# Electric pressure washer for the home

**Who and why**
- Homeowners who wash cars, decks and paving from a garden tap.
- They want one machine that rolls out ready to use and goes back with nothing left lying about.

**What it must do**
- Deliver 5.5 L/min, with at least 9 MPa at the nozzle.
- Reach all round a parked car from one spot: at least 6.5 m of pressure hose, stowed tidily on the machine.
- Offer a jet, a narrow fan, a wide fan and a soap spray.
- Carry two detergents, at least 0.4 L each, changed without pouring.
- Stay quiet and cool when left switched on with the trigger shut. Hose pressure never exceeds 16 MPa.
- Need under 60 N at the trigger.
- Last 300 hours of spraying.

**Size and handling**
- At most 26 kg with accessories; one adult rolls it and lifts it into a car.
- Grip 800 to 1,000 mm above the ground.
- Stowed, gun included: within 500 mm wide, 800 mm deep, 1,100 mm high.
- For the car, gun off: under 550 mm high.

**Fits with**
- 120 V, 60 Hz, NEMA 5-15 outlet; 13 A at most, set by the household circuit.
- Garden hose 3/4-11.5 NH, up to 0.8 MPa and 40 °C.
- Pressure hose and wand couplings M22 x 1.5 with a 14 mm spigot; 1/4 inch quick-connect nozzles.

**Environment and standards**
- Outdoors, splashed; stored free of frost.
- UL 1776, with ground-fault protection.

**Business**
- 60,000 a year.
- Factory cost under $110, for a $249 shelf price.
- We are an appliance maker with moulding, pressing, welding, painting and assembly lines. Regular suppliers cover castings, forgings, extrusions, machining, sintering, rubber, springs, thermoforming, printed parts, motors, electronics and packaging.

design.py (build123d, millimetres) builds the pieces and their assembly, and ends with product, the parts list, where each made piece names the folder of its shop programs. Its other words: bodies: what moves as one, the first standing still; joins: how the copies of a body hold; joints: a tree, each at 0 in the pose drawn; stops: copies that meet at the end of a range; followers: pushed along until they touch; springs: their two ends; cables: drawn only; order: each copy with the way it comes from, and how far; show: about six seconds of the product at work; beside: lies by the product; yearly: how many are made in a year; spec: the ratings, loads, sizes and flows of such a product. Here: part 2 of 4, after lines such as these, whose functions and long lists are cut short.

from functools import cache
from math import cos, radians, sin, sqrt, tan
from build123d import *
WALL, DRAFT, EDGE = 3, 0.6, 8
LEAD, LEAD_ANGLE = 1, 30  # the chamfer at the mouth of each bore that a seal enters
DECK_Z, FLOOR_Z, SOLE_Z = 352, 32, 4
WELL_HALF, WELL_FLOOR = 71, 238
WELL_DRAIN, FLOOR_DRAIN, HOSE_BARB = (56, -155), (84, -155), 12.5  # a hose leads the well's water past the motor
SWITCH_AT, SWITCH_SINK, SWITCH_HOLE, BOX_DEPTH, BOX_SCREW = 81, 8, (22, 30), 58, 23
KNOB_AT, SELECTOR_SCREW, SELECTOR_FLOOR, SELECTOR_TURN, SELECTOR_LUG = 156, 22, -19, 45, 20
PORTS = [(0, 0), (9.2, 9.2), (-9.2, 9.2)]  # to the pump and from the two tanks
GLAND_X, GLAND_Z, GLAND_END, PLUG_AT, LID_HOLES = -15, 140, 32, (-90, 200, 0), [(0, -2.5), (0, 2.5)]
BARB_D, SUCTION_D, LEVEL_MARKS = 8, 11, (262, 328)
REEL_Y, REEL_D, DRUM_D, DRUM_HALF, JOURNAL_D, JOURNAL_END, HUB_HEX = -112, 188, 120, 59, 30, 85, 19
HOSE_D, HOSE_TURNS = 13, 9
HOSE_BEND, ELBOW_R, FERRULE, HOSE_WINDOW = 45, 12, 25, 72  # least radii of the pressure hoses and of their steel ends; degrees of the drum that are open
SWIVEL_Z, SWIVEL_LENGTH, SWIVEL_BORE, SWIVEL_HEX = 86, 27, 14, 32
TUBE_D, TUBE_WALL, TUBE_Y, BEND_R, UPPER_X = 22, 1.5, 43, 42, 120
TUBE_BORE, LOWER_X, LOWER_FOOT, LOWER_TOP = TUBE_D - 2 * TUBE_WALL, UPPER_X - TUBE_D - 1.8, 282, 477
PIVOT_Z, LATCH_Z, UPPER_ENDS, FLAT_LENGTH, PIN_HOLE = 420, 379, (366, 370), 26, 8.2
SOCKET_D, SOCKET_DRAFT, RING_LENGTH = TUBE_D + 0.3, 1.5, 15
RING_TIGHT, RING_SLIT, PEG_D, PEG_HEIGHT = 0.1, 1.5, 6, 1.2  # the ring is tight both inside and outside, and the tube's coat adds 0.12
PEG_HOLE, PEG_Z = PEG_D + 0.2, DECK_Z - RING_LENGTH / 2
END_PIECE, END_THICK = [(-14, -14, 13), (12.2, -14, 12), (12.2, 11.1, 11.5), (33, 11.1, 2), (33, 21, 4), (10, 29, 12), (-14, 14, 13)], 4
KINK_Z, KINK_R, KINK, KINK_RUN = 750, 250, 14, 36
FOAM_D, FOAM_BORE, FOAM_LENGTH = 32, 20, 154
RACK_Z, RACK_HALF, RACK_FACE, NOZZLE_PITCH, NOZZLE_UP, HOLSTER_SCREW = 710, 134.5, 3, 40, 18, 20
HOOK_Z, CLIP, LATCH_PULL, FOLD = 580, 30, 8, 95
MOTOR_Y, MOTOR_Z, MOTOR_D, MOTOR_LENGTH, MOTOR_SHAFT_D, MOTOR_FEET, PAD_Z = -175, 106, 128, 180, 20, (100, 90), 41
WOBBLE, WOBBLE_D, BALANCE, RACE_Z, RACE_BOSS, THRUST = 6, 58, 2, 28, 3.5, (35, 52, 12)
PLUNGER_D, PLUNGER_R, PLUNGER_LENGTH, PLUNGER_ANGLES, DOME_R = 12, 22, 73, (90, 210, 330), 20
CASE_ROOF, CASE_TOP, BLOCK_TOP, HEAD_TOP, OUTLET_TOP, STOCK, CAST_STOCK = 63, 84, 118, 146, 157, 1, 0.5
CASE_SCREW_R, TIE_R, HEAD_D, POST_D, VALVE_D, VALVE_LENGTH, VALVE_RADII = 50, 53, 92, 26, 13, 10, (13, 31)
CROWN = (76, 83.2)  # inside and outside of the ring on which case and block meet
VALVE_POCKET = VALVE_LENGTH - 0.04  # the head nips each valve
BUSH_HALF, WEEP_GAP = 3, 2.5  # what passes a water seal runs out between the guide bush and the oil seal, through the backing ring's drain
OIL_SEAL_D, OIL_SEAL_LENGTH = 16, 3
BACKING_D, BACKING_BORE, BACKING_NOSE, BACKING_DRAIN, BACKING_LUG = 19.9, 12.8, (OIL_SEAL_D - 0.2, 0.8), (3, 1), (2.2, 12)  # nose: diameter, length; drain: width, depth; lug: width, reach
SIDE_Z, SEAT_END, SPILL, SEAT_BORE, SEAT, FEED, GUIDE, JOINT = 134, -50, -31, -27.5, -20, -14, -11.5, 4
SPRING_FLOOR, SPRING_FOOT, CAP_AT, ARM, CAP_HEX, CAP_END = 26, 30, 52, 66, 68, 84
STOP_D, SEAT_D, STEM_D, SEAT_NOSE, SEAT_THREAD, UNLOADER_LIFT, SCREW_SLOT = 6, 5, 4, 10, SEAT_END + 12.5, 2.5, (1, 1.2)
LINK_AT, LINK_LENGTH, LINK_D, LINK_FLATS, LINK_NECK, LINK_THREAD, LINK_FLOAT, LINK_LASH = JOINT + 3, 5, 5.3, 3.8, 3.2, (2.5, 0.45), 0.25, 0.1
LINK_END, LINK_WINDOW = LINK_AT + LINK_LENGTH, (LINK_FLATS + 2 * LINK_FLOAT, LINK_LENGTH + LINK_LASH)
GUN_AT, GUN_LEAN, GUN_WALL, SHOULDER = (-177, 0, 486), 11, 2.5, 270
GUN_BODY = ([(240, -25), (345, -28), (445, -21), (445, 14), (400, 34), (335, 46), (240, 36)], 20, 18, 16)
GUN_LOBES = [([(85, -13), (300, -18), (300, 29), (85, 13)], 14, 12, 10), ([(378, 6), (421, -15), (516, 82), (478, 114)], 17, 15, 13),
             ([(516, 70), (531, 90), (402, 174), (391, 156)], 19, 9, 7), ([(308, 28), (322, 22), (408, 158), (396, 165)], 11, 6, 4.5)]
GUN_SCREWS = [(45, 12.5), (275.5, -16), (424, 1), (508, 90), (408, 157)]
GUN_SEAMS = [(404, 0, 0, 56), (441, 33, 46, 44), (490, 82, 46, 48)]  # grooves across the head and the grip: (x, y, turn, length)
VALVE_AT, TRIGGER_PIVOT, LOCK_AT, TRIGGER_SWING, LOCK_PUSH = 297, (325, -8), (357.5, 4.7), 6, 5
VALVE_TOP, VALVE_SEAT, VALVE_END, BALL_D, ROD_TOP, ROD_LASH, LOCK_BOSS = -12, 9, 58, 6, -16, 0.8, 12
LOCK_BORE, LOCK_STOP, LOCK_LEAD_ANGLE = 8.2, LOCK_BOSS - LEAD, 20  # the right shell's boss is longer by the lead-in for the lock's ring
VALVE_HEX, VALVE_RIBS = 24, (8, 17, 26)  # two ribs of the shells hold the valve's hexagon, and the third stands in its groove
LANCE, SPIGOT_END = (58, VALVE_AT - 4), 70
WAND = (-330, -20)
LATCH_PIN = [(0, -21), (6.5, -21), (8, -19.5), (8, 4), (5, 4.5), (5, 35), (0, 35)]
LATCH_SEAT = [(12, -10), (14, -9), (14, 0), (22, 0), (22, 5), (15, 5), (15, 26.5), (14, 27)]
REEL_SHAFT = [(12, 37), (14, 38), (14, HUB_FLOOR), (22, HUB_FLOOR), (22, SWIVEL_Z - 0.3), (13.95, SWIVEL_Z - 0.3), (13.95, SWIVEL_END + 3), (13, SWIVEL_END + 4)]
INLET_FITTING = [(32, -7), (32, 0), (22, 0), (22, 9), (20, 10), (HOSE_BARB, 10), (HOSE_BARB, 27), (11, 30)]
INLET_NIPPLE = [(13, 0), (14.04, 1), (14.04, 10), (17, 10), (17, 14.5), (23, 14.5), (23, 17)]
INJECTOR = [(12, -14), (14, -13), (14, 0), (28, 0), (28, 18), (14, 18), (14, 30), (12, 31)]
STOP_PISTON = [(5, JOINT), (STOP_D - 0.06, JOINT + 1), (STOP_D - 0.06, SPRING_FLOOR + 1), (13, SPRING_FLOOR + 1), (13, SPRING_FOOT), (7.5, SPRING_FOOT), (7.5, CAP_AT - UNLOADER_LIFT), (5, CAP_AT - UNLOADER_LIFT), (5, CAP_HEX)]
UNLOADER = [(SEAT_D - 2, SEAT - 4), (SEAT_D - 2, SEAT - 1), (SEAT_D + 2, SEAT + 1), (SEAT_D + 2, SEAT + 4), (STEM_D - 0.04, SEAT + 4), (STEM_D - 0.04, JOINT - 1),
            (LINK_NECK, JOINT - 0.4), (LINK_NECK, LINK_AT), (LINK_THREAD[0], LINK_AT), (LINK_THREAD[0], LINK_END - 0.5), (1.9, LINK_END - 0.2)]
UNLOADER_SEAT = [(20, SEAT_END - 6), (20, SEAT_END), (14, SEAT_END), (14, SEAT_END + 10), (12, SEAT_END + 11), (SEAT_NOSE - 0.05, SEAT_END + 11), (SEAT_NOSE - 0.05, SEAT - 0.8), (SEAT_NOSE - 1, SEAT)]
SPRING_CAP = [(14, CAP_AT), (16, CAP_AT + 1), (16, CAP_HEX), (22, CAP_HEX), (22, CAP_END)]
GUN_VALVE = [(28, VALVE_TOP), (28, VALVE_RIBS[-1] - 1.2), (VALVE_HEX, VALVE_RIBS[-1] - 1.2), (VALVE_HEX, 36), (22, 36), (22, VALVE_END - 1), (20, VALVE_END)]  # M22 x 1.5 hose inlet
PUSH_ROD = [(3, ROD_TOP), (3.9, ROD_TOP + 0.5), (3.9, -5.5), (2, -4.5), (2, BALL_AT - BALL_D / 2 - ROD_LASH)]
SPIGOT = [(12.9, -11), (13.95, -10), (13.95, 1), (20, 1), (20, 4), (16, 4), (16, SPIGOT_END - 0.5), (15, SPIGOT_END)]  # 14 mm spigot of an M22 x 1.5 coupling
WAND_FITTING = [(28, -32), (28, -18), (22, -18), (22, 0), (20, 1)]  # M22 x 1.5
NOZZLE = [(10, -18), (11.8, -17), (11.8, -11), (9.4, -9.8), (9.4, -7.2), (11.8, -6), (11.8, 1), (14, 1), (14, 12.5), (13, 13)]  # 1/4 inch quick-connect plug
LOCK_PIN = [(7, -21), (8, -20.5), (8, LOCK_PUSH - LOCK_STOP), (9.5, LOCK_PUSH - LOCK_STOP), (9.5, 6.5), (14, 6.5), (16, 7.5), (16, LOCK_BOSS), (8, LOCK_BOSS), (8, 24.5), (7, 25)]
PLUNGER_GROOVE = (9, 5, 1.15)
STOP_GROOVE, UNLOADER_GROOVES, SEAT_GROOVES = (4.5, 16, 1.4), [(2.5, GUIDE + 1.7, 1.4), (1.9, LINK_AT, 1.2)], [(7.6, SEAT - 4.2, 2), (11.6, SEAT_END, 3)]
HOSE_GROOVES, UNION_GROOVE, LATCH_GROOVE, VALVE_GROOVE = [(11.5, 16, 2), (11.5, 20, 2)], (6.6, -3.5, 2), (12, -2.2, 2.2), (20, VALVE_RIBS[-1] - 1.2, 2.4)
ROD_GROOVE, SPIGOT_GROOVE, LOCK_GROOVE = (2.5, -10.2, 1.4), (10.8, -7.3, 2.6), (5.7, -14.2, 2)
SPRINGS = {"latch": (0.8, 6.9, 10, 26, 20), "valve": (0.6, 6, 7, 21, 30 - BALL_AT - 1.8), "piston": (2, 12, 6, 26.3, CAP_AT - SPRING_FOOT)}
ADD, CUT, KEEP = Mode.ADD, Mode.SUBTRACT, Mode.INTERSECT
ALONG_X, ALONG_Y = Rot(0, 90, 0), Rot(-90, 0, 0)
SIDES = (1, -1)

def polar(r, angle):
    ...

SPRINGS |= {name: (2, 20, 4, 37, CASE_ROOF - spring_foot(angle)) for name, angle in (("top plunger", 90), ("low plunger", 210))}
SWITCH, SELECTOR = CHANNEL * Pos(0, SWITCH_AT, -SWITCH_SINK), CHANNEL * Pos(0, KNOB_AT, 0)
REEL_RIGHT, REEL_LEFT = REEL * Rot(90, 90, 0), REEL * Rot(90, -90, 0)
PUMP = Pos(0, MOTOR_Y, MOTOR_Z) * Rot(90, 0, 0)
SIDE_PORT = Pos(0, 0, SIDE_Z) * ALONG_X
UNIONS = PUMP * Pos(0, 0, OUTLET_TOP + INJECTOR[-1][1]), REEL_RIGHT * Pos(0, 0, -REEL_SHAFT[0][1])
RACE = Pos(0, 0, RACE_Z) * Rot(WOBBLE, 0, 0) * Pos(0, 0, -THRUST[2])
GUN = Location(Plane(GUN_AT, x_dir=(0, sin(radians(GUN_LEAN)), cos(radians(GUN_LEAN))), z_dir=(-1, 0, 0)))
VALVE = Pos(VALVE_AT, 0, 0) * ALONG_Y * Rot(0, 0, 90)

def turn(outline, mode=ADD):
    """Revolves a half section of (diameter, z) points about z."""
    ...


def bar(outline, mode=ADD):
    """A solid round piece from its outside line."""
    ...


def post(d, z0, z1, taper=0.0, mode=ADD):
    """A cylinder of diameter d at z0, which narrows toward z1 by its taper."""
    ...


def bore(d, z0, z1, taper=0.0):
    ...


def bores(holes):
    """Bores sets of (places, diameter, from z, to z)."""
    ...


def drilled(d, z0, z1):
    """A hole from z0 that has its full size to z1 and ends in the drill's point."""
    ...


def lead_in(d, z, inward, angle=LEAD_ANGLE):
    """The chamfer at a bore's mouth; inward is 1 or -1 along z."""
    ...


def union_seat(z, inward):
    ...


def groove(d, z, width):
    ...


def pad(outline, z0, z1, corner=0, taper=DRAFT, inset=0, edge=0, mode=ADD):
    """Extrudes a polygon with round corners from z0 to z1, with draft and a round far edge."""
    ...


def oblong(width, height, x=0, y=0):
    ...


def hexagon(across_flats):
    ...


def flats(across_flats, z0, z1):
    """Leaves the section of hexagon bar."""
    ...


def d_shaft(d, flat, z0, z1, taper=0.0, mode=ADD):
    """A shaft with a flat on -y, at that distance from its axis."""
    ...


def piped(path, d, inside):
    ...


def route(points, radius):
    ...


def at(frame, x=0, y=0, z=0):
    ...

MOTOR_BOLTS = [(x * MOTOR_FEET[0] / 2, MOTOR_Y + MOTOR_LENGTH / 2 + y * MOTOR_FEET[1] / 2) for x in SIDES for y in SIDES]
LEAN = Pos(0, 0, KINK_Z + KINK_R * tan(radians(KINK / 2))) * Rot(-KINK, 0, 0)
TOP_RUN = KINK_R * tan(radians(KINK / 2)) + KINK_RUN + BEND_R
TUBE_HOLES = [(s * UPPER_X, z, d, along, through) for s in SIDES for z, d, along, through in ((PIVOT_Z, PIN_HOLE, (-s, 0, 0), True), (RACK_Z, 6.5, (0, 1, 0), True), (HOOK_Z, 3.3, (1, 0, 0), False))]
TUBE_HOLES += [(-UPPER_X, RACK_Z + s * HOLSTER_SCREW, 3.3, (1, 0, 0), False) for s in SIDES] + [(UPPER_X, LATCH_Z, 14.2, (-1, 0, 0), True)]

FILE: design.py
def make_upper_tube():
    flat_top, width = UPPER_ENDS[0] + FLAT_LENGTH, 3.14 * (TUBE_D - TUBE_WALL) / 2 + TUBE_WALL
    round_from = flat_top + 1.2 * TUBE_D
    with BuildLine() as line:
        Polyline((UPPER_X, 0, round_from), *[at(LEAN, *c) for c in ((UPPER_X, 0, 0), (UPPER_X, 0, TOP_RUN), (-UPPER_X, 0, TOP_RUN), (-UPPER_X, 0, 0))], (-UPPER_X, 0, UPPER_ENDS[1]))
    corners = [v.center() for v in line.wire().vertices()]
    legs = [route([a, b, (b + c) / 2], KINK_R) for a, b, c in (corners[:3], corners[:2:-1])]
    top = route([legs[0] @ 1, corners[2], corners[3], legs[1] @ 1], BEND_R)
    with BuildPart() as p:
        add(piped(Wire([*legs[0].edges(), *top.edges(), *legs[1].edges()]), TUBE_D, TUBE_BORE))
        for wall, mode in ((0, ADD), (TUBE_WALL - 0.1, CUT)):  # the end is pressed flat
            with BuildSketch(Plane(origin=(UPPER_X, 0, flat_top))) as flat:
                SlotOverall(width - 2 * wall, 2 * (TUBE_WALL - wall), rotation=90)
            with BuildSketch(Plane(origin=(UPPER_X, 0, round_from))):
                Circle(TUBE_D / 2 - TUBE_WALL * bool(wall))
            loft(mode=mode)
            if not wall:
                extrude(flat.sketch, -FLAT_LENGTH)
        for x, z, d, along, through in TUBE_HOLES:
            with Locations(Plane((x, 0, z), z_dir=along)):
                bore(d, -18, 18 * through)
    return p.part


def make_end_piece():
    with BuildPart() as p:
        with BuildSketch() as s:
            Polygon(*[corner[:2] for corner in END_PIECE], align=None)
            for x, y, radius in END_PIECE:
                fillet(s.vertices().sort_by_distance((x, y, 0))[0], radius)
        extrude(amount=END_THICK)
    return p.part


def make_tube_ring():
    """A split wedge whose two pegs snap into the lower tube. The tube's bolt draws it into the socket, which closes it on the tube and locks the pegs in."""
    mouth = SOCKET_D + 2 * (DECK_Z - LOWER_FOOT) * tan(radians(SOCKET_DRAFT))
    with BuildPart() as p:
        post(mouth + RING_TIGHT, 0, -RING_LENGTH, SOCKET_DRAFT)
        for end in (0, -RING_LENGTH):
            bore(TUBE_D - RING_TIGHT, PEG_Z - DECK_Z, end, -DRAFT)
        pad(oblong(RING_SLIT, TUBE_D, 0, TUBE_D / 2), 0, -RING_LENGTH, taper=-DRAFT, mode=CUT)
        with Locations(*[Pos(s * TUBE_D / 2, 0, PEG_Z - DECK_Z) * Rot(0, -90 * s, 0) for s in SIDES]):
            bar([(PEG_D, -0.5), (PEG_D, PEG_HEIGHT - 0.4), (PEG_D - 1.4, PEG_HEIGHT)])
    return p.part


def make_foam_grip():
    with BuildPart() as p:
        post(FOAM_D, -FOAM_LENGTH / 2, FOAM_LENGTH / 2)
        bore(FOAM_BORE, -FOAM_LENGTH, FOAM_LENGTH)
    return p.part


SEAT_BORES = [(5.2, 27), (7.2, 24.5), (8.1, 4.5 + LATCH_PULL)]


def make_latch_seat():
    with BuildPart() as p:
        bar(LATCH_SEAT)
        flats(19, -20, 40)
        groove(*LATCH_GROOVE)
        for d, z in SEAT_BORES:
            bore(d, LATCH_SEAT[0][1], z)
    return p.part


def make_latch_pin():
    with BuildPart() as p:
        bar(LATCH_PIN)
    return p.part


def make_latch_knob():
    with BuildPart() as p:
        turn([(21, 8), (26, 8), (26.6, 33), (31, 33), (30.7, 41), (25, 41), (24.7, 38), (11.8, 38), (11.6, 41), (6.16, 41), (5.91, 27), (11.6, 27), (11.8, 35), (20.4, 35)])
    return p.part


# Nozzle rack: z points to the front, from the middle of the tubes
def rack_form(inset):
    with BuildPart() as p:
        pad(oblong(2 * UPPER_X, 68), -12 - inset, 12 - inset, taper=1, inset=inset)
        with GridLocations(2 * (RACK_HALF - 17), 0, 2, 1):
            pad(oblong(34, 76), -12 - inset, TUBE_D / 2 + WALL - inset, corner=0, inset=inset)
            fillet(p.edges().filter_by(Axis.Y).group_by(Axis.Z)[-1], 9 - inset)
        pad([(-80, 50), (-80, -4), (-68, -22), (68, -22), (80, -4), (80, 50)], RACK_FACE - inset, 20, taper=-40, inset=-0.4 * inset, mode=CUT)
    return p.part


NOZZLE_PLACES = [((k - 1.5) * NOZZLE_PITCH, NOZZLE_UP) for k in range(4)]


def rack_notches():
    """Seats for the tubes, and room for the holster's screws."""
    with BuildPart() as p:
        with GridLocations(2 * UPPER_X, 0, 2, 1):
            with Locations(ALONG_Y):
                post(TUBE_D + 0.3, -50, 50)
            pad(oblong(TUBE_D + 0.3, 100), 0, -20, taper=-DRAFT)
        with Locations(*[Pos(-RACK_HALF, s * HOLSTER_SCREW) for s in SIDES]):
            pad(oblong(10, 4.6), 2.3, -20, taper=-DRAFT)
    return p.part


def make_rack():
    with BuildPart() as p:
        add(rack_form(0))
        add(rack_form(WALL), mode=CUT)
        pad([(-64, 1), (-62, -19), (62, -19), (64, 1)], RACK_FACE + 1, RACK_FACE - 0.7, corner=2, taper=10, mode=CUT)
        pad(oblong(200, 2.4, 0, -31), 13, 11.2, taper=20, mode=CUT)
        with GridLocations(190, 0, 2, 1):
            for y, height in ((23, 10), (11, 10), (-7, 22)):
                pad(oblong(10, height, 0, y), 13, 11.2, corner=1.5, taper=10, mode=CUT)
        with Locations(*NOZZLE_PLACES):
            bore(16, -1, RACK_FACE + 1)
        with GridLocations(2 * UPPER_X, 0, 2, 1):
            bore(6.5, 5, 20)
        add(rack_notches(), mode=CUT)
    return p.part


# Holster: z runs up the gun's barrel, y to the rear, from the barrel's axis under the shoulder
HOLSTER = GUN * Pos(SHOULDER, 0, 0) * ALONG_X
HOLSTER_REACH = -GUN_AT[0] - RACK_HALF
HOLSTER_SCREWS = [(HOLSTER.inverse() * Pos(0, TUBE_Y, RACK_Z + s * HOLSTER_SCREW)).position for s in SIDES]


def holster_form(inset):
    with BuildPart() as p:
        pad(oblong(48, 60, 0, 5), inset, -100 - inset, corner=14 - inset, inset=inset)
    return p.part


def holster_box(inset):
    with BuildPart() as p:
        pad(oblong(HOLSTER_REACH - 9, 34, HOLSTER_REACH / 2 + 5.5, 1), inset, -76 + inset, corner=4 - inset, taper=0.5, inset=inset)
    return p.part


def holster_room():
    with BuildPart() as p:
        add([holster_box(WALL), holster_form(WALL)])
        pad(oblong(20, 14, 0, -24), 1, -101)
    return p.part


def make_holster():
    with BuildPart() as p:
        add([holster_box(0), holster_form(0)])
        add(holster_room(), mode=CUT)
        split(bisect_by=Plane.YZ.offset(HOLSTER_REACH), keep=Keep.BOTTOM)
        with Locations(*[Pos(0, s.Y, s.Z) * ALONG_X for s in HOLSTER_SCREWS]):
            bore(9, -30, 0)
            bore(4.6, 30, 50)
    return p.part


def hook_room(centre, d, height, mouth, facing):
    with BuildPart() as p:
        post(TUBE_D + 0.5, -CLIP / 2, CLIP / 2, 0.5)
        pad(oblong(TUBE_D + 0.4, 14, 0, -8), -CLIP / 2, CLIP / 2)
        with Locations(Pos(centre) * Rot(0, 0, facing)):
            post(d - 5.6, -height / 2, height / 2, DRAFT)
            pad(oblong(d / 2, mouth, d / 2), -height / 2, height / 2)
    return p.part


def hook(centre, d, height, mouth, facing, rib=0):
    """A clip on the tube, and a tall open ring beside it."""
    with BuildPart() as p:
        post(TUBE_D + 2 * WALL, 0, CLIP / 2, DRAFT)
        with Locations(centre):
            post(d, 0, height / 2, DRAFT)
            if rib:
                post(d + 2 * rib, 0, 1.2)
        with Locations(Plane((0, 0, 0), x_dir=(*centre, 0), z_dir=(0, 0, 1))):
            pad(oblong(Vector(centre).length, 4, Vector(centre).length / 2), 0, CLIP / 2)
        mirror(about=Plane.XY)
        add(hook_room(centre, d, height, mouth, facing), mode=CUT)
        with Locations(ALONG_X):
            bore(4.5, -5, -15)
    return p.part


GUN_HOOK, WAND_HOOK, HOOK_RIB = ((27, 27), 46, 62, 24, 100), ((9, 30), 27, 50, 17, -10), 3


def make_gun_hook():
    return hook(*GUN_HOOK)


def make_wand_hook():
    return hook(*WAND_HOOK, HOOK_RIB)


# Cord hook: x points outward and y to the rear, from the tube's axis. The post stands its own diameter inward of the tube
CORD_POST, CORD_SEAT, CORD_FROM, CORD_END, CORD_TONGUE = 30, 15, 30, 99, 42


def make_cord_hook():
    """Sits on the rack's screw, whose nut is sunk below the cord. Two tongues keep the cord on the post."""
    with BuildPart() as p:
        with Locations(Pos(-CORD_POST, 0, 0) * ALONG_Y):
            post(CORD_POST, 12.5, CORD_END)
        for s in SIDES:
            pad(oblong(CORD_POST, 16, -CORD_POST / 2, CORD_FROM - 8.5), 0, s * 5)
            pad(oblong(20, 7, 0, CORD_SEAT - 3.5), 0, s * CLIP / 2)
            pad(oblong(20, 4, -CORD_POST, CORD_END - 2.5), 0, s * CORD_TONGUE, corner=1)
        with Locations(ALONG_Y):
            post(21, 12, CORD_FROM)
            bore(15, CORD_FROM + 1, CORD_SEAT)
            bore(6.5, 0, CORD_SEAT + 1)
        with Locations(Pos(-CORD_POST, 0, 0) * ALONG_Y):
            bore(24, CORD_END + 1, 16, DRAFT)
        bore(TUBE_D + 0.3, -CLIP, CLIP)
    return p.part


# Detergent selector and switch box: z is square to the channel's surface
ROTOR_SWING = [polar(r, 90 + s * (SELECTOR_TURN + SELECTOR_LUG)) for r, s in ((10, -1), (40, -1), (40, 0), (40, 1), (10, 1))]  # the rotor's lug swings in this gap
ROTOR_FACE, ROTOR_GROOVE, STEM_FLAT, PORT_POCKET = SELECTOR_FLOOR + 0.4, (32.5, -12.5, 2.6), 3.8, 1.1

def make_selector_body():
    with BuildPart() as p:
        post(42, -WALL, SELECTOR_FLOOR - WALL, DRAFT)
        with GridLocations(2 * SELECTOR_SCREW, 0, 2, 1):
            post(7.5, -WALL, -15, DRAFT)
            bore(2.4, -WALL, -15, DRAFT)
        with Locations(*PORTS):
            post(BARB_D + 1, SELECTOR_FLOOR - 1, SELECTOR_FLOOR - 17, 1)
        bore(36, -WALL, SELECTOR_FLOOR, DRAFT)
        with Locations(*PORTS):
            bore(4, SELECTOR_FLOOR + 1, SELECTOR_FLOOR - 18, -DRAFT)
        pad(ROTOR_SWING, -WALL, -WALL - 2.8, taper=0, mode=CUT)
        with Locations(*PORTS[1:]):
            bore(9.2, SELECTOR_FLOOR, SELECTOR_FLOOR - PORT_POCKET)
    return p.part


def make_selector_rotor():
    with BuildPart() as p:
        turn([(0, ROTOR_FACE), (35.4, ROTOR_FACE), (35.4, -WALL - 0.1), (29, -WALL - 0.1), (28.6, ROTOR_FACE + 4), (10.4, ROTOR_FACE + 4), (10, 9), (5, 9), (4.4, ROTOR_FACE + 4), (0, ROTOR_FACE + 4)])
        groove(*ROTOR_GROOVE)
        pad([polar(r, 90 + s * SELECTOR_LUG) for r, s in ((16, -1), (21, -1), (21, 0), (21, 1), (16, 1))], -WALL - 0.1, -WALL - 2.5, taper=0)
        pad(oblong(4, 17, 0, 6.5), ROTOR_FACE, ROTOR_FACE + 2, corner=1.9, taper=2, mode=CUT)
        pad(oblong(12, 3, 0, -STEM_FLAT - 1.5), 1.5, 10, taper=0, mode=CUT)
    return p.part


POINTER = [(-15, -21), (15, -21), (0, 27)]


def make_selector_knob():
    with BuildPart() as p:
        turn([(0, 12), (44, 12), (54, 9), (56, 0.5), (51, 0.5), (49.5, 7.5), (43, 9.5), (0, 9.5)])
        with PolarLocations(27.3, 20):
            post(4.4, 0.5, 7.5, 5)
        pad(POINTER, 10, 19, corner=2, taper=8)
        pad([(-11.5, -18.5), (11.5, -18.5), (8, -7), (-8, -7)], 9, 16.5, taper=5, mode=CUT)
        pad([(-3.2, 7), (3.2, 7), (0, 18)], 9, 16.5, taper=3, mode=CUT)
        post(14.4, 2, 11, -DRAFT)
        d_shaft(10.8, STEM_FLAT + 0.4, 2, 16.5, DRAFT, CUT)
    return p.part


def make_switch_box():
    with BuildPart() as p:
        pad(oblong(38, 48), -WALL, -BOX_DEPTH, corner=5, taper=-1)
        pad(oblong(34, 44), -WALL - 2, -BOX_DEPTH - 1, corner=3, taper=-1, mode=CUT)
        pad(oblong(*SWITCH_HOLE), 0, -WALL - 3, taper=0, mode=CUT)
        with GridLocations(2 * BOX_SCREW, 0, 2, 1):
            post(8, -BOX_DEPTH, -BOX_DEPTH + 10, DRAFT)
            bore(2.4, -BOX_DEPTH, -BOX_DEPTH + 10, DRAFT)
    return p.part


def make_switch_lid():
    with BuildPart() as p:
        pad(oblong(2 * BOX_SCREW + 9, 50), 0, -3, corner=5, taper=2)
        bore(12, 1, -4)
        with GridLocations(2 * BOX_SCREW, 0, 2, 1):
            bore(3.3, 1, -4)
    return p.part


# Water inlet: z runs into the housing from the niche's wall
def make_inlet_fitting():
    with BuildPart() as p:
        bar(INLET_FITTING)
        flats(27, -20, 40)
        for g in [(19.6, 0, 3), *HOSE_GROOVES]:
            groove(*g)
        bore(9, -7, 30)
        bore(14, -7, 4)
        lead_in(14, -7, 1)
    return p.part


def make_inlet_nipple():
    with BuildPart() as p:
        bar(INLET_NIPPLE)
        groove(11.6, 3, 2)
        bore(8.5, 0, 17)
    return p.part


GARDEN_THREAD, NUT_MOUTH = (26.99, 2.209), INLET_NIPPLE[-1][1] + 13.5  # 3/4-11.5 NH; ASME B1.20.7 puts the washer's seat 13.5 deep

def make_coupling_nut(thread=GARDEN_THREAD[0]):
    with BuildPart() as p:
        post(33, 10.4, NUT_MOUTH, DRAFT)
        with PolarLocations(16.3, 16):
            post(4, 10.4, NUT_MOUTH, DRAFT)
        turn([(0, 10), (17.3, 10), (17.3, 14.2), (24.5, 14.2), (24.65, 20), (thread, 20), (max(thread, 24.9), NUT_MOUTH), (0, NUT_MOUTH)], CUT)
    return p.part


# Pump, whose case takes 60 mL of oil as it is closed
SHAFT_FLAT = (16, 6.5)


def make_wobble_plate():
    with BuildPart() as p:
        with Locations((0, -BALANCE)):  # the rim stands out on the thin side, which balances plate and bearing
            post(WOBBLE_D, 2, 30)
        split(bisect_by=Plane(RACE), keep=Keep.BOTTOM)
        with Locations(RACE):
            post(THRUST[0] + 0.02, -1, RACE_BOSS)
        d_shaft(SHAFT_FLAT[0] - 0.04, SHAFT_FLAT[1], 0, 30, mode=CUT)
    return p.part


def make_plunger():
    r = PLUNGER_D / 2 - 0.02
    with BuildPart() as p:
        with BuildSketch(Plane.XZ):
            with BuildLine():
                rim = (r, DOME_R - sqrt(DOME_R ** 2 - r ** 2))
                RadiusArc((0, 0), rim, -DOME_R)
                Polyline(rim, (r, PLUNGER_LENGTH - 1.5), (r - 0.5, PLUNGER_LENGTH), (0, PLUNGER_LENGTH), (0, 0))
            make_face()
        revolve(axis=Axis.Z)
        groove(*PLUNGER_GROOVE)
    return p.part


PLUNGERS = [polar(PLUNGER_R, a) for a in PLUNGER_ANGLES]
VALVES = [polar(r, a) for r in VALVE_RADII for a in PLUNGER_ANGLES]
TIES = [polar(TIE_R, 45 + 90 * k) for k in range(4)]
CASE_SCREWS = [polar(CASE_SCREW_R, 90 * k) for k in range(4)]
# Machined holes: (places, diameter, from z, to z)
LEDGE_AT = -BUSH_HALF - WEEP_GAP
OIL_SEAL_AT = LEDGE_AT - LEAD - OIL_SEAL_LENGTH
CASE_HOLES = [(PLUNGERS, PLUNGER_D, CASE_TOP, CASE_ROOF - 1), (PLUNGERS, OIL_SEAL_D, CASE_TOP, CASE_TOP + OIL_SEAL_AT), (PLUNGERS, 20, CASE_TOP, CASE_TOP + LEDGE_AT)]
BLOCK_REAR_HOLES = [(PLUNGERS, 20, CASE_TOP, CASE_TOP + BUSH_HALF + 5)]
BLOCK_FRONT_HOLES = [(VALVES, VALVE_D, BLOCK_TOP, BLOCK_TOP - VALVE_POCKET)]
HEAD_SEALS, SEAL_DEPTH = (42, 80), 1.55
# The head's pressure gallery, its inlet gallery and the grooves of their seals: (inside, outside, depth). The lands beside the galleries hold the valves down
GALLERIES = [*[(2 * r - 6, 2 * r + 6, depth) for r, depth in zip(VALVE_RADII, (4, 5))], *[(d - 0.5, d + 4.5, SEAL_DEPTH) for d in HEAD_SEALS]]
# The head's M14 x 1.5 outlet and inlet: (place, top, end of thread, floor)
HEAD_PORTS = [((0, 0), OUTLET_TOP, OUTLET_TOP - 15.5, SIDE_Z + 5), ((0, -VALVE_RADII[1]), HEAD_TOP, HEAD_TOP - 16.5, BLOCK_TOP + 3)]
# From the face: the way past the unloader's stem to the outlet, the unloader's feed and its spill. From the front: the drain of the spring's chamber
HEAD_WAYS, HEAD_WEEP = [([(0, 0)], 8, BLOCK_TOP, SIDE_Z + 8), ([(FEED, 0), (SPILL, 0)], 4, BLOCK_TOP, SIDE_Z)], ([(36, -4)], 3, HEAD_TOP, SIDE_Z)


def gallery(inside, outside, depth):
    turn([(inside, 0), (outside, 0), (outside, depth), (inside, depth)], CUT)


def case_casting():
    """The wall runs on past the roof to meet the block's skirt, and carries the tie bolts' 40 kN straight to the motor."""
    crown, (inside, outside) = CASE_TOP + CAST_STOCK, CROWN
    with BuildPart() as p:
        turn([(76, 0), (88, 0), (87.6, 6), (85.4, 6), (outside, crown), (inside, crown), (inside - 1, CASE_ROOF + 5), (0, CASE_ROOF + 5), (0, CASE_ROOF), (69, CASE_ROOF), (73, CASE_ROOF - 2)])
        with PolarLocations(CASE_SCREW_R - 2, 4):
            pad(oblong(20, 20), 0, 6, corner=3.4, taper=1)
        with Locations(*PLUNGERS):
            post(POST_D, CASE_ROOF + 2, crown, 1)
        with Locations(*PLUNGERS):
            bore(11.4, crown, CASE_ROOF, 1.5)
            bore(OIL_SEAL_D, crown, CASE_TOP + OIL_SEAL_AT + CAST_STOCK, 3.5)
            bore(19.4, crown, CASE_TOP + LEDGE_AT + CAST_STOCK, 3)
        with Locations(*[(x, y - 10) for x, y in PLUNGERS], (0, -inside / 2 - 2)):  # weep slots through the posts and the wall
            pad(oblong(3.6, 10), crown, CASE_TOP + LEDGE_AT - CAST_STOCK, taper=3, mode=CUT)
        with Locations(*CASE_SCREWS):
            bore(6.6, 0, 6, -2)
        gallery(*GALLERIES[-1])
    return p.part


def faced(z0, z1):
    pad(oblong(200, 200), z0, z1, taper=0, mode=KEEP)


def make_pump_case():
    with BuildPart() as p:
        add(case_casting())
        faced(0, CASE_TOP)
        bores(CASE_HOLES)
        with Locations(*PLUNGERS):
            lead_in(OIL_SEAL_D, CASE_TOP + LEDGE_AT, -1)
    return p.part


def make_backing_ring():
    """Carries the guide bush on the case's ledge. Its nose shuts the oil seal in, and its lug, in the weep slot, keeps its drain downward."""
    (nose_d, nose), (drain, depth), (lug, reach) = BACKING_NOSE, BACKING_DRAIN, BACKING_LUG
    with BuildPart() as p:
        bar([(nose_d, -nose), (nose_d, 0), (BACKING_D, 0), (BACKING_D, WEEP_GAP)])
        pad(oblong(lug, reach, 0, -reach / 2), 0, WEEP_GAP, corner=0.5, taper=0)
        pad(oblong(drain, 2 * reach, 0, -reach), WEEP_GAP, WEEP_GAP - depth, taper=0, mode=CUT)
        bore(BACKING_BORE, -nose, WEEP_GAP)
    return p.part


def valve_cores(mode):
    """The valves' pockets, and the channel from the pressure gallery to the outlet's check valve."""
    with Locations(*VALVES):
        bar([(VALVE_D - 0.6, BLOCK_TOP + CAST_STOCK), (VALVE_D - 1.4, BLOCK_TOP - VALVE_POCKET + 0.3), (8.5, BLOCK_TOP - VALVE_POCKET + 0.3), (8, BLOCK_TOP - 18)], mode)
    pad(oblong(5.4, 19, 0, -6.5), BLOCK_TOP + CAST_STOCK, BLOCK_TOP - 3, corner=2.5, taper=5, mode=mode)


def block_casting():
    top, foot, (inside, outside) = BLOCK_TOP + CAST_STOCK, CASE_TOP - CAST_STOCK, CROWN
    with BuildPart() as p:
        post(HEAD_D, top, top - 6, 2)
        with PolarLocations(TIE_R - 4, 4, 45):
            pad(oblong(26, 18), top, top - 6, corner=8, taper=2)
        pad(oblong(22, 6, 0, HEAD_D / 2), top, top - 6, corner=1, taper=1)  # the gate's land
        with Locations(*TIES):
            bore(8.6, top, top - 6, -2)
        with Locations(*PLUNGERS):
            post(POST_D, BLOCK_TOP - 5, foot, 0.8)
        turn([(inside, foot), (outside, foot), (outside + 1.2, BLOCK_TOP - 5), (inside - 1.2, BLOCK_TOP - 5)])
        with Locations(*VALVES):
            post(20, BLOCK_TOP - 5, BLOCK_TOP - 22, 1.5)
        with PolarLocations(VALVE_RADII[1] + 4, 3, PLUNGER_ANGLES[0]):
            pad(oblong(8, 19), BLOCK_TOP - 5, BLOCK_TOP - 22, taper=1.5)
        with Locations(*PLUNGERS):
            bore(17, foot, BLOCK_TOP - VALVE_LENGTH - 3, 2)
            bore(19.4, foot, BLOCK_REAR_HOLES[0][3] - 0.3, 3)
        with PolarLocations(PLUNGER_R, 3, PLUNGER_ANGLES[0]), GridLocations(0, 11.2, 1, 2):  # cores in the thick metal beside the valves
            bore(4, BLOCK_TOP - 14, BLOCK_TOP - 6, 3)
        valve_cores(CUT)
    return p.part


def make_valve_block():
    with BuildPart() as p:
        add(block_casting())
        faced(CASE_TOP, BLOCK_TOP)
        bores(BLOCK_REAR_HOLES + BLOCK_FRONT_HOLES)
        with Locations(*PLUNGERS):
            lead_in(20, CASE_TOP, 1)
        with Locations(*VALVES):
            lead_in(VALVE_D, BLOCK_TOP, -1)
    return p.part


HEAD_PARTING = (BLOCK_TOP - STOCK + HEAD_TOP) / 2


def head_forging():
    with BuildPart() as p:
        with BuildSketch(Plane.XY.offset(HEAD_PARTING)) as s:
            Circle(HEAD_D / 2)
            with Locations((SEAT_END - 2 * STOCK, 0)):
                Rectangle(ARM - SEAT_END + 2 * STOCK, 24, align=(Align.MIN, Align.CENTER))
            with PolarLocations(TIE_R - 4, 4, 45):
                Rectangle(28, 20)
            fillet(s.vertices(), 3)
        extrude(amount=HEAD_TOP - HEAD_PARTING, taper=3)
        fillet(p.faces().sort_by(Axis.Z)[-1].edges(), 2)
        mirror(about=Plane.XY.offset(HEAD_PARTING))
        post(28, HEAD_TOP, OUTLET_TOP + STOCK, 3)
        fillet([e for e in p.edges().filter_by(GeomType.CIRCLE) if e.is_closed], 3)
    return p.part


def make_pump_head():
    with BuildPart() as p:
        add(head_forging())
        faced(BLOCK_TOP, OUTLET_TOP)
        with Locations((0, 0, BLOCK_TOP)):
            for g in GALLERIES:
                gallery(*g)
            bore(VALVE_D, 0, VALVE_POCKET)
            lead_in(VALVE_D, 0, 1)
        for place, top, tapped, floor in HEAD_PORTS:
            bores([([place], 14, top, tapped), ([place], 12.5, top, floor)])
        bores([(TIES, 9, HEAD_TOP, BLOCK_TOP), *HEAD_WAYS, HEAD_WEEP])
        with Locations(SIDE_PORT):
            bore(50, SEAT_END, SEAT_END - 5)
            for d, z0, z1 in ((16, ARM, CAP_AT - 5), (14.5, ARM, SPRING_FLOOR), (STOP_D, ARM, 0), (14, SEAT_END, SEAT_THREAD), (12.5, SEAT_END, SEAT_BORE), (SEAT_NOSE, SEAT_END, GUIDE), (STEM_D, SEAT_END, 0)):
                bore(d, z0, z1)
            for mouth in ((STOP_D, SPRING_FLOOR, -1), (SEAT_NOSE, SEAT_BORE, 1), (STEM_D, GUIDE, 1)):
                lead_in(*mouth)
    return p.part


def screw_slot(z, inward):
    width, depth = SCREW_SLOT
    pad(oblong(width, 10), z, z + inward * depth, taper=0, mode=CUT)


def make_stop_piston():
    with BuildPart() as p:
        bar(STOP_PISTON)
        groove(*STOP_GROOVE)
        bore(LINK_NECK + 2 * LINK_FLOAT, JOINT, LINK_AT)
        pad(oblong(LINK_WINDOW[0], 2 * STOP_D), LINK_END - LINK_WINDOW[1], LINK_END, taper=0, mode=CUT)
        screw_slot(CAP_HEX, -1)
    return p.part


def make_link_nut():
    with BuildPart() as p:
        post(LINK_D, LINK_AT, LINK_END)
        pad(oblong(LINK_FLATS, 2 * LINK_D), LINK_AT, LINK_END, taper=0, mode=KEEP)
        bore(LINK_THREAD[0], LINK_AT, LINK_END)
    return p.part


def make_unloader_piston():
    with BuildPart() as p:
        bar(UNLOADER)
        for g in UNLOADER_GROOVES:
            groove(*g)
        screw_slot(UNLOADER[0][1], 1)
    return p.part


def make_unloader_seat():
    with BuildPart() as p:
        bar(UNLOADER_SEAT)
        flats(17, -60, 0)
        for g in SEAT_GROOVES:
            groove(*g)
        drilled(SEAT_D, SEAT, SPILL - 2.5)
        with Locations(Pos(0, 0, SPILL) * ALONG_Y):
            bore(3.5, -6, 6)
    return p.part


def make_spring_cap():
    with BuildPart() as p:
        bar(SPRING_CAP)
        flats(19, 0, 200)
        groove(13.6, CAP_HEX - 3, 3)
        bore(5.2, CAP_AT, CAP_END)
        drilled(11, CAP_END, CAP_HEX + 1)
        bore(12, CAP_END, CAP_HEX + 2.5)
    return p.part


INJECTOR_HEX, SOAP_PORT, VENTURI = 24, 9, (1.6, 2.2, 3.2)  # jet, mixing bore, outlet


def make_injector():
    with BuildPart() as p:
        bar(INJECTOR)
        flats(INJECTOR_HEX, -20, 40)
        groove(11.6, -3, 3)
        groove(11.6, 18, 3)
        drilled(6, INJECTOR[0][1], 1)
        bore(VENTURI[0], 0, SOAP_PORT)
        drilled(VENTURI[1], 31, SOAP_PORT - 1)
        drilled(VENTURI[2], 31, 17)
        union_seat(INJECTOR[-1][1], -1)
        with Locations(Pos(0, 0, SOAP_PORT) * ALONG_Y):
            bore(1.5, 0, 4)
            drilled(5, INJECTOR_HEX, 3)
            bore(6, 4.5, INJECTOR_HEX)
    return p.part


def make_spring(name):
    wire, outside, _, _, fitted = SPRINGS[name]
    with BuildPart() as p:
        turn([(outside - 2 * wire, 0), (outside, 0), (outside, fitted), (outside - 2 * wire, fitted)])
    return p.part


# Gun
@cache
def gun_form(inset):
    """Half of the gun, from its middle plane."""
    def lobe(outline, half, corner, edge):
        pad(outline, -inset, half - inset, corner=corner - inset, taper=1.5, inset=inset, edge=edge - inset)
    with BuildPart() as p:
        lobe(*GUN_BODY)
        split(bisect_by=Plane((SHOULDER + inset, 0, 0), z_dir=(1, 0, -0.02)))
        for each in GUN_LOBES:
            lobe(*each)
        with Locations(ALONG_X):
            bar([(d - 2 * inset, x) for d, x in ((36, 12), (38, 24), (38, 99), (40, 100.5), (38, 102), (22, 112 - inset))])
        split(bisect_by=Plane((16 + inset, 0, 0), z_dir=(1, 0, -0.02)))
        split(bisect_by=Plane.XY.offset(-inset))
    return p.part


TRIGGER = [(290, ROD_TOP), (290, -22), (327, -22), (333, -12), (375, 39), (446.3, 104.6), (435, 115), (404, 94), (364, 54), (318, -2), (314, ROD_TOP)]
TRIGGER_GAP, TRIGGER_REST = oblong(50, 22, 371, 41), (329.7, 16.5)  # the trigger rests on a post, and the grip ends its stroke


def gun_reliefs():
    with BuildPart() as p:
        for k in range(8):
            pad(oblong(5, 11, 320 + 10.5 * k, -19 + 0.5 * k), 5, 30, corner=1.5, taper=-3)
        pad([(314, -7), (380, -5), (392, 2), (374, 17), (314, 17)], 5, 30, corner=3, taper=-3)
        for x0, x1 in (*[(116 + 9 * k, 122 + 9 * k) for k in range(4)], (152, 180), (190, 258)):
            pad([(x0, 2), (x1, 4), (x1, 5 + x1 / 22), (x0, 3 + x0 / 22)], 5, 30, corner=1.5, taper=-3)
        for x, y, turned, length in GUN_SEAMS:
            with Locations(Pos(x, y) * Rot(0, 0, turned)):
                pad(oblong(1.5, length), 5, 30, taper=-3)
        with Locations(*[(424 + 17 * k, 46 + 18 * k) for k in range(3)]):
            post(12, 8, 30, -3)
    return p.part - gun_form(1)

def gun_openings():
    with BuildPart() as p:
        with Locations(ALONG_X):
            bar([(16.2, 10), (16.2, SPIGOT_END + 0.2), (8.2, SPIGOT_END + 0.2), (8.2, VALVE_AT)])
        with Locations(VALVE):
            neck, z, width = VALVE_GROOVE
            pad([(14, 0), (7, 12.1), (0, 12.2), (-7, 12.1), (-14, 0), (-7, -12.1), (0, -12.2), (7, -12.1)], VALVE_TOP - 0.2, z, taper=0)
            bar([(neck + 0.2, z), (neck + 0.2, z + width), (24.2, z + width), (24.2, 36.1), (22.4, 36.1), (22.4, 60)])
        pad(TRIGGER_GAP, 0, 6.5, taper=2)
    return p.part


def gun_shell(boss, lock_boss):
    with BuildPart() as p:
        add(gun_form(0))
        add([gun_form(GUN_WALL), gun_reliefs()], mode=CUT)
        with BuildPart(mode=Mode.PRIVATE) as inside:
            for x in (28, SPIGOT_END - 6, 140, 230):
                pad(oblong(2, 70, x), 0, 25, taper=-DRAFT)
            for y in VALVE_RIBS:
                pad(oblong(36, 2, VALVE_AT, y), 0, 25, taper=-DRAFT)
            with Locations(*GUN_SCREWS):
                post(boss, 0, 25, -DRAFT)
            with Locations(TRIGGER_PIVOT):
                post(9, 6.3, 25, -DRAFT)
            with Locations(TRIGGER_REST):
                post(5, 0, 25, -0.5)
            with Locations(LOCK_AT):
                post(13, lock_boss, 25, -DRAFT)
            add(gun_form(GUN_WALL / 2), mode=KEEP)
        add(inside.part)
        add(gun_openings(), mode=CUT)
        with Locations(TRIGGER_PIVOT):
            bore(4.05, 6, 15.5)
        with Locations(LOCK_AT):
            bore(LOCK_BORE, lock_boss, 25)
    return p.part


def make_left_shell():
    with BuildPart() as p:
        add(gun_shell(7, LOCK_BOSS))
        with BuildPart(mode=CUT):
            with Locations(*GUN_SCREWS):
                post(2.5, 0, 20, DRAFT)
            add(gun_form(GUN_WALL - 0.3), mode=KEEP)
    return p.part


def make_right_shell():
    with BuildPart() as p:
        add(gun_shell(9.5, LOCK_STOP))
        with Locations(LOCK_AT):
            lead_in(LOCK_BORE, LOCK_STOP, 1, LOCK_LEAD_ANGLE)
        fillet(p.edges().sort_by_distance((*LOCK_AT, LOCK_STOP + LEAD)).filter_by(GeomType.CIRCLE)[0], 1)
        with Locations(*GUN_SCREWS):
            bore(3.2, 0, 3)
            bore(6, 3, 25, -DRAFT)
        mirror(about=Plane.XY, mode=Mode.REPLACE)
    return p.part


def make_trigger():
    with BuildPart() as p:
        pad(TRIGGER, 0, 6, corner=2, taper=1)
        pad([(308, -22), *TRIGGER[2:]], 7, 1.5, inset=2, taper=1, mode=CUT)
        with Locations(TRIGGER_PIVOT):
            post(9, 0, 6, 1)
            bore(4.2, 0, 7)
        mirror(about=Plane.XY)
    return p.part


def make_trigger_lock():
    with BuildPart() as p:
        bar(LOCK_PIN)
        groove(*LOCK_GROOVE)
    return p.part


def make_gun_valve():
    with BuildPart() as p:
        bar(GUN_VALVE)
        flats(VALVE_HEX, VALVE_TOP, VALVE_END)
        groove(19.6, 36, 3)
        groove(*VALVE_GROOVE)
        bore(4, VALVE_TOP, VALVE_END)
        lead_in(4, VALVE_TOP, 1)
        drilled(9, VALVE_END, VALVE_SEAT + 1.5)
        bore(10, VALVE_END, 29)
        bore(14, VALVE_END, VALVE_END - 14)
        lead_in(14, VALVE_END, -1)
        with Locations(ALONG_Y):
            drilled(7, 13, 1)
            bore(8, 13, 2.5)
    return p.part


def make_push_rod():
    with BuildPart() as p:
        bar(PUSH_ROD)
        groove(*ROD_GROOVE)
    return p.part


def pipe(d, wall, z0, z1):
    with BuildPart() as p:
        turn([(d - 2 * wall, z0), (d, z0), (d, z1), (d - 2 * wall, z1)])
    return p.part


def make_lance():
    return pipe(8, 1.5, *LANCE)

def make_spigot():
    with BuildPart() as p:
        bar(SPIGOT)
        groove(*SPIGOT_GROOVE)
        bore(6, -11, SPIGOT_END)
        drilled(7, SPIGOT_END, LANCE[0] - 4)
        bore(8, SPIGOT_END, LANCE[0] - 1.5)
    return p.part


def make_gun_collar(thread=22):
    with BuildPart() as p:
        post(30, 15, -15, DRAFT)
        with PolarLocations(16, 12):
            pad(oblong(6, 4), 15, -15, corner=1.5, taper=1)
        turn([(0, -15), (max(thread, 20.7), -15), (thread, 1.5), (20.35, 1.5), (20.3, 4.1), (16.3, 4.1), (16.3, 8), (23, 8), (23.4, 15), (0, 15)], CUT)
    return p.part


def make_wand_fitting():
    with BuildPart() as p:
        bar(WAND_FITTING)
        flats(24, -40, 10)
        groove(19.6, -18, 3)
        bore(9, 1, -32)
        bore(14, 1, -12)
        lead_in(14, 1, -1)
        drilled(12.5, -32, WAND[1] + 3.5)
        bore(14, -32, WAND[1] + 1)
    return p.part


def make_wand_tube():
    return pipe(14, 2.5, *WAND)


def make_wand_sleeve():
    return pipe(22, 3.9, WAND[0] + 12, -32)


# Bought parts, modelled to their outside sizes
def ring(inside, outside, length, z=0):
    return pipe(outside, (outside - inside) / 2, z, z + length)


def sleeve(outline):
    with BuildPart() as p:
        turn(outline)
    return p.part


def screw(d, length, head, height, drive="cross", tapping=False):
    tip = [(0.2 * d, -length), (d, 0.8 * d - length)] if tapping else [(d - 1, -length), (d, 0.5 - length)]
    with BuildPart() as p:
        bar([*tip, (d, 0), (head, 0), (head, 0.6 * height), (head - (0.35 * head if drive == "cross" else 1), height)])
        if drive == "hex":
            flats(head * sqrt(3) / 2, -length, height)
        elif drive == "socket":
            pad(hexagon(0.75 * d), height, height / 2, taper=0, mode=CUT)
        else:
            with Locations((0, 0, height)), PolarLocations(0, 2, 0, 180):
                Box(0.55 * head, 0.2 * d, height, mode=CUT)
    return p.part


def tapping(d, length):
    return screw(d, length, 1.9 * d, 0.83 * d, tapping=True)


def nut(d, across_flats, height, collar=0):
    with BuildPart() as p:
        pad(hexagon(across_flats), 0, height, taper=0)
        if collar:
            post(across_flats - 0.8, height, height + collar, 20)
        bore(d, 0, height + collar)
    return p.part


def e_clip(d, outside, thick):
    with BuildPart() as p:
        turn([(d, 0), (outside, 0), (outside, thick), (d, thick)])
        pad([(0, 0), *[polar(outside, a) for a in (-35, 35)]], 0, thick, taper=0, mode=CUT)
    return p.part


def o_ring(inside, cord):
    return Solid.make_torus((inside + cord) / 2, cord / 2)


def seal(its_groove, inside, cord):
    _, z, width = its_groove
    return Pos(0, 0, z + width / 2) * o_ring(inside, cord)


def grommet(inside, hole, flange, wall, top=2):
    return sleeve([(inside, -wall - 2), (hole, -wall - 2), (hole + 1.2, -wall), (hole, -wall), (hole, 0), (flange, 0), (flange, top), (inside, top)])


def make_lid_grommet():
    with BuildPart() as p:
        add(grommet(0, 12.2, 16, 3))
        bores([(LID_HOLES, 2.8, -6, 3)])
    return p.part


def make_nozzle(fan):
    with BuildPart() as p:
        bar(NOZZLE)
        drilled(6, -18, 9.5)
        bore(1, 9.5, 13)
        if fan:
            with Locations(Rot(90, 0, 0)):
                pad([(0, 12), (1, 14), (-1, 14)], -8, 8, taper=0, mode=CUT)
    return p.part


def make_nozzle_collar():
    with BuildPart() as p:
        turn([(14, 5), (18.6, 5), (19, 10.5), (27, 13.5), (27, 16), (11, 16), (8, 13), (14, 13)])
        with PolarLocations(13, 2, 90):
            pad([(-1, -3), (3, 0), (-1, 3)], 16, 13.5, corner=0.8, taper=0)
    return p.part


def barb(thread, length, hexagon_size, d, reach, inside):
    with BuildPart() as p:
        post(thread, -length, 0)
        pad(hexagon(hexagon_size), 0, 5, taper=0)
        post(d, 5, 5 + reach)
        bore(inside, -length, 5 + reach)
    return p.part


FOOT_HOLES = [(x, PAD_Z - MOTOR_Z, MOTOR_Y - y) for x, y in MOTOR_BOLTS]
BOX_TOP, EARTH_AT, CAPACITOR_AT = MOTOR_D / 2 + 44, (0, MOTOR_D / 2 + 3, -11), (0, MOTOR_D / 2 + 24, -80)
TERMINALS = [(x, BOX_TOP + 6, -52) for x in (-24, -8, 8, 24)]  # glands of the closed terminal box: neutral, capacitor, capacitor, live
SWITCH_LEADS = [(x, 14, CAP_HEX + 34) for x in (-8, 8)]


def make_motor():
    with BuildPart() as p:
        bar([(100, -MOTOR_LENGTH), (MOTOR_D - 2, 12 - MOTOR_LENGTH), (MOTOR_D - 2, -22), (MOTOR_D, -22), (MOTOR_D, 0)])
        with Locations(*FOOT_HOLES):
            Box(26, 36, 24, align=(Align.CENTER, Align.MIN, Align.CENTER))
        with Locations((0, BOX_TOP, -52)):
            Box(66, 54, 56, align=(Align.CENTER, Align.MAX, Align.CENTER))
        with Locations(*[Pos(t) * ALONG_Y for t in TERMINALS]):
            post(8, 0, -7)
        with Locations(EARTH_AT):
            Box(12, 8, 12, align=(Align.CENTER, Align.MAX, Align.CENTER))
        bore(MOTOR_SHAFT_D + 0.1, 0, -MOTOR_LENGTH)  # the fan's cowl is open in the middle, for the anvil that backs the shaft
        bores([(CASE_SCREWS, 6, 0, -14), (TIES, 8, 0, -15), ([CAPACITOR_AT], 8, 0, 12)])
        bores([([Pos(h) * ALONG_Y for h in FOOT_HOLES], 8, 0, 20), ([Pos(EARTH_AT) * ALONG_Y], 4, 0, -11)])
    return p.part


def make_motor_shaft():
    with BuildPart() as p:
        post(MOTOR_SHAFT_D, 2 - MOTOR_LENGTH, 2)
        d_shaft(*SHAFT_FLAT, 2, 16)
    return p.part


def make_capacitor():
    with BuildPart() as p:
        bar([(8, 10), (8, 0), (42, 0), (42, -80)])
        with GridLocations(16, 0, 2, 1):
            post(5, -80, -88)
    return p.part


def make_rocker_switch():
    with BuildPart() as p:
        pad(oblong(26, 34), 0, 2, corner=1.5, taper=0)
        pad(oblong(SWITCH_HOLE[0] - 0.2, SWITCH_HOLE[1] - 0.2), 0, -22, taper=0)
        pad(oblong(SWITCH_HOLE[0] + 1, 10), -WALL - 2.05, -8, taper=10)
        pad(oblong(19, 27), 3, -6, taper=0, mode=CUT)
        with Locations((0, -8, -26), (0, 8, -26)):
            Box(6.3, 0.8, 8)
    return p.part


def make_rocker():
    with BuildPart() as p:
        with Locations(Rot(90, 90, 0)):
            pad([(-12, -3), (0, -5.9), (12, -3), (12, 7.5), (0, 5), (-12, 5)], -9.4, 9.4, taper=0)
    return p.part


def make_microswitch():
    with BuildPart() as p:
        with Locations((0, 0, CAP_HEX)):
            post(12, 4, 20)
            pad(oblong(49, 17.5, 6), 20, 44, corner=2, taper=0)
            bore(7.1, 4, 18)
        with Locations(*[Pos(t) * ALONG_Y for t in SWITCH_LEADS]):
            post(5, 0, -6)
    return p.part


def make_knob_clip():
    with BuildPart() as p:
        d_shaft(10.76, STEM_FLAT + 0.38, 2, 9)
        d_shaft(10.04, STEM_FLAT - 0.02, 2, 9, mode=CUT)
    return p.part


def make_plug():
    with BuildPart() as p:
        pad(oblong(50, 100), 0, 38, corner=10, taper=2, edge=5)
        with Locations((-6.35, 25, 46), (6.35, 25, 46)):  # NEMA 5-15P
            Box(1.5, 6.35, 16)
        with Locations((0, 13.1)):
            post(4.75, 38, 57)
    return p.part


def swaged_end(bends, d):
    """A union nut round a cone with an O-ring, a bent steel tube, and the ferrule on a hose of diameter d. z = 0 is the end of the male thread."""
    tube = route([(0, 0, 4), *bends], ELBOW_R)
    with BuildPart() as p:
        turn([(4, -4.4), (8.2, -4.4), (10.28, 0.5), (4, 0.5)])
        groove(*UNION_GROOVE)
        turn([(4, 0.5), (14, 0.5), (14, -10), (19, -10), (19, 5), (4, 5)])
        add(piped(tube, 7.5, 4))
        with Locations(Plane(tube @ 1, z_dir=tube % 1)):
            turn([(4, -1), (d + 3, -1), (d + 3, FERRULE), (4, FERRULE)])
    return p.part


def make_pressure_hose():
    # 7.6 m in two layers of rings, with its M22 collar outside
    inner, outer, end = (DRUM_D + HOSE_D) / 2, (DRUM_D + 3 * HOSE_D) / 2 - 0.5, REEL_SHAFT[0][1]
    mouth = Plane((-74, 65, 25), z_dir=(cos(radians(10)), sin(radians(10)), 0))
    # The swan neck on the shaft lays the hose along the drum's wall, and it rises through the window into the first layer
    centre = inner - HOSE_BEND
    with BuildLine() as lead:
        CenterArc((centre, 0), HOSE_BEND, -90, 80)
    with BuildPart() as p:
        with BuildSketch(Plane.XZ):
            with Locations((inner, 0), (outer, 0)), GridLocations(0, HOSE_D - 0.2, 1, HOSE_TURNS):
                Circle(HOSE_D / 2)
            with Locations(((inner + outer) / 2, 0)):
                Rectangle(outer - inner, (HOSE_TURNS - 1) * (HOSE_D - 0.2))
                Rectangle(8, 70, mode=CUT)
        revolve(axis=Axis.Z)
        with Locations(Rot(0, 0, 86 + HOSE_WINDOW / 2)):
            add(Pos(0, 0, -end) * swaged_end([(0, 0, end), (-26, -HOSE_BEND, end), (centre - FERRULE, -HOSE_BEND, end)], HOSE_D - 1))
            add(piped(lead.wire(), HOSE_D - 1, 6))
        with Locations(mouth):
            bar([(30, 0), (30, 24), (20, 28), (14, 62)])
            turn([(0, 0), (22, 0), (22, 16), (14, 16), (14, 3), (6, 3), (6, 40), (0, 40)], CUT)
    return p.part


PIPE_END = at(REEL_LEFT, 0, -SWIVEL_HEX / 2, SWIVEL_Z + SWIVEL_LENGTH / 2)


def make_pressure_pipe():
    def along(length):
        return *polar(length, 125), ELBOW_R + 6
    path = route([at(UNIONS[0], *along(14 + FERRULE)), at(UNIONS[0], *along(92)), (-78, -125, 150), (*PIPE_END[:2], 275), (*PIPE_END[:2], PIPE_END[2] + 7.5)], HOSE_BEND)
    with BuildPart() as p:
        add(UNIONS[0] * swaged_end([along(0), along(14)], 10))
        add(piped(path, 10, 5))
        with Locations(PIPE_END):
            turn([(7, 0), (15, 0), (15, -FERRULE), (7, -FERRULE)])
    return p.part


def make_drain_hose():
    return piped(route([(*WELL_DRAIN, WELL_FLOOR - WALL - 2), (*WELL_DRAIN, WELL_FLOOR - 35), (*FLOOR_DRAIN, WELL_FLOOR - 85), (*FLOOR_DRAIN, FLOOR_Z + 8)], 40), 18, 12.2)


SOAP_BARB = PUMP * Pos(0, INJECTOR_HEX / 2, OUTLET_TOP + SOAP_PORT) * ALONG_Y


def suction_hose(port, *rest):
    return piped(route([at(SELECTOR, *port, SELECTOR_FLOOR - 4), at(SELECTOR, *port, SELECTOR_FLOOR - 27), *rest], 12), SUCTION_D, BARB_D - 0.2)
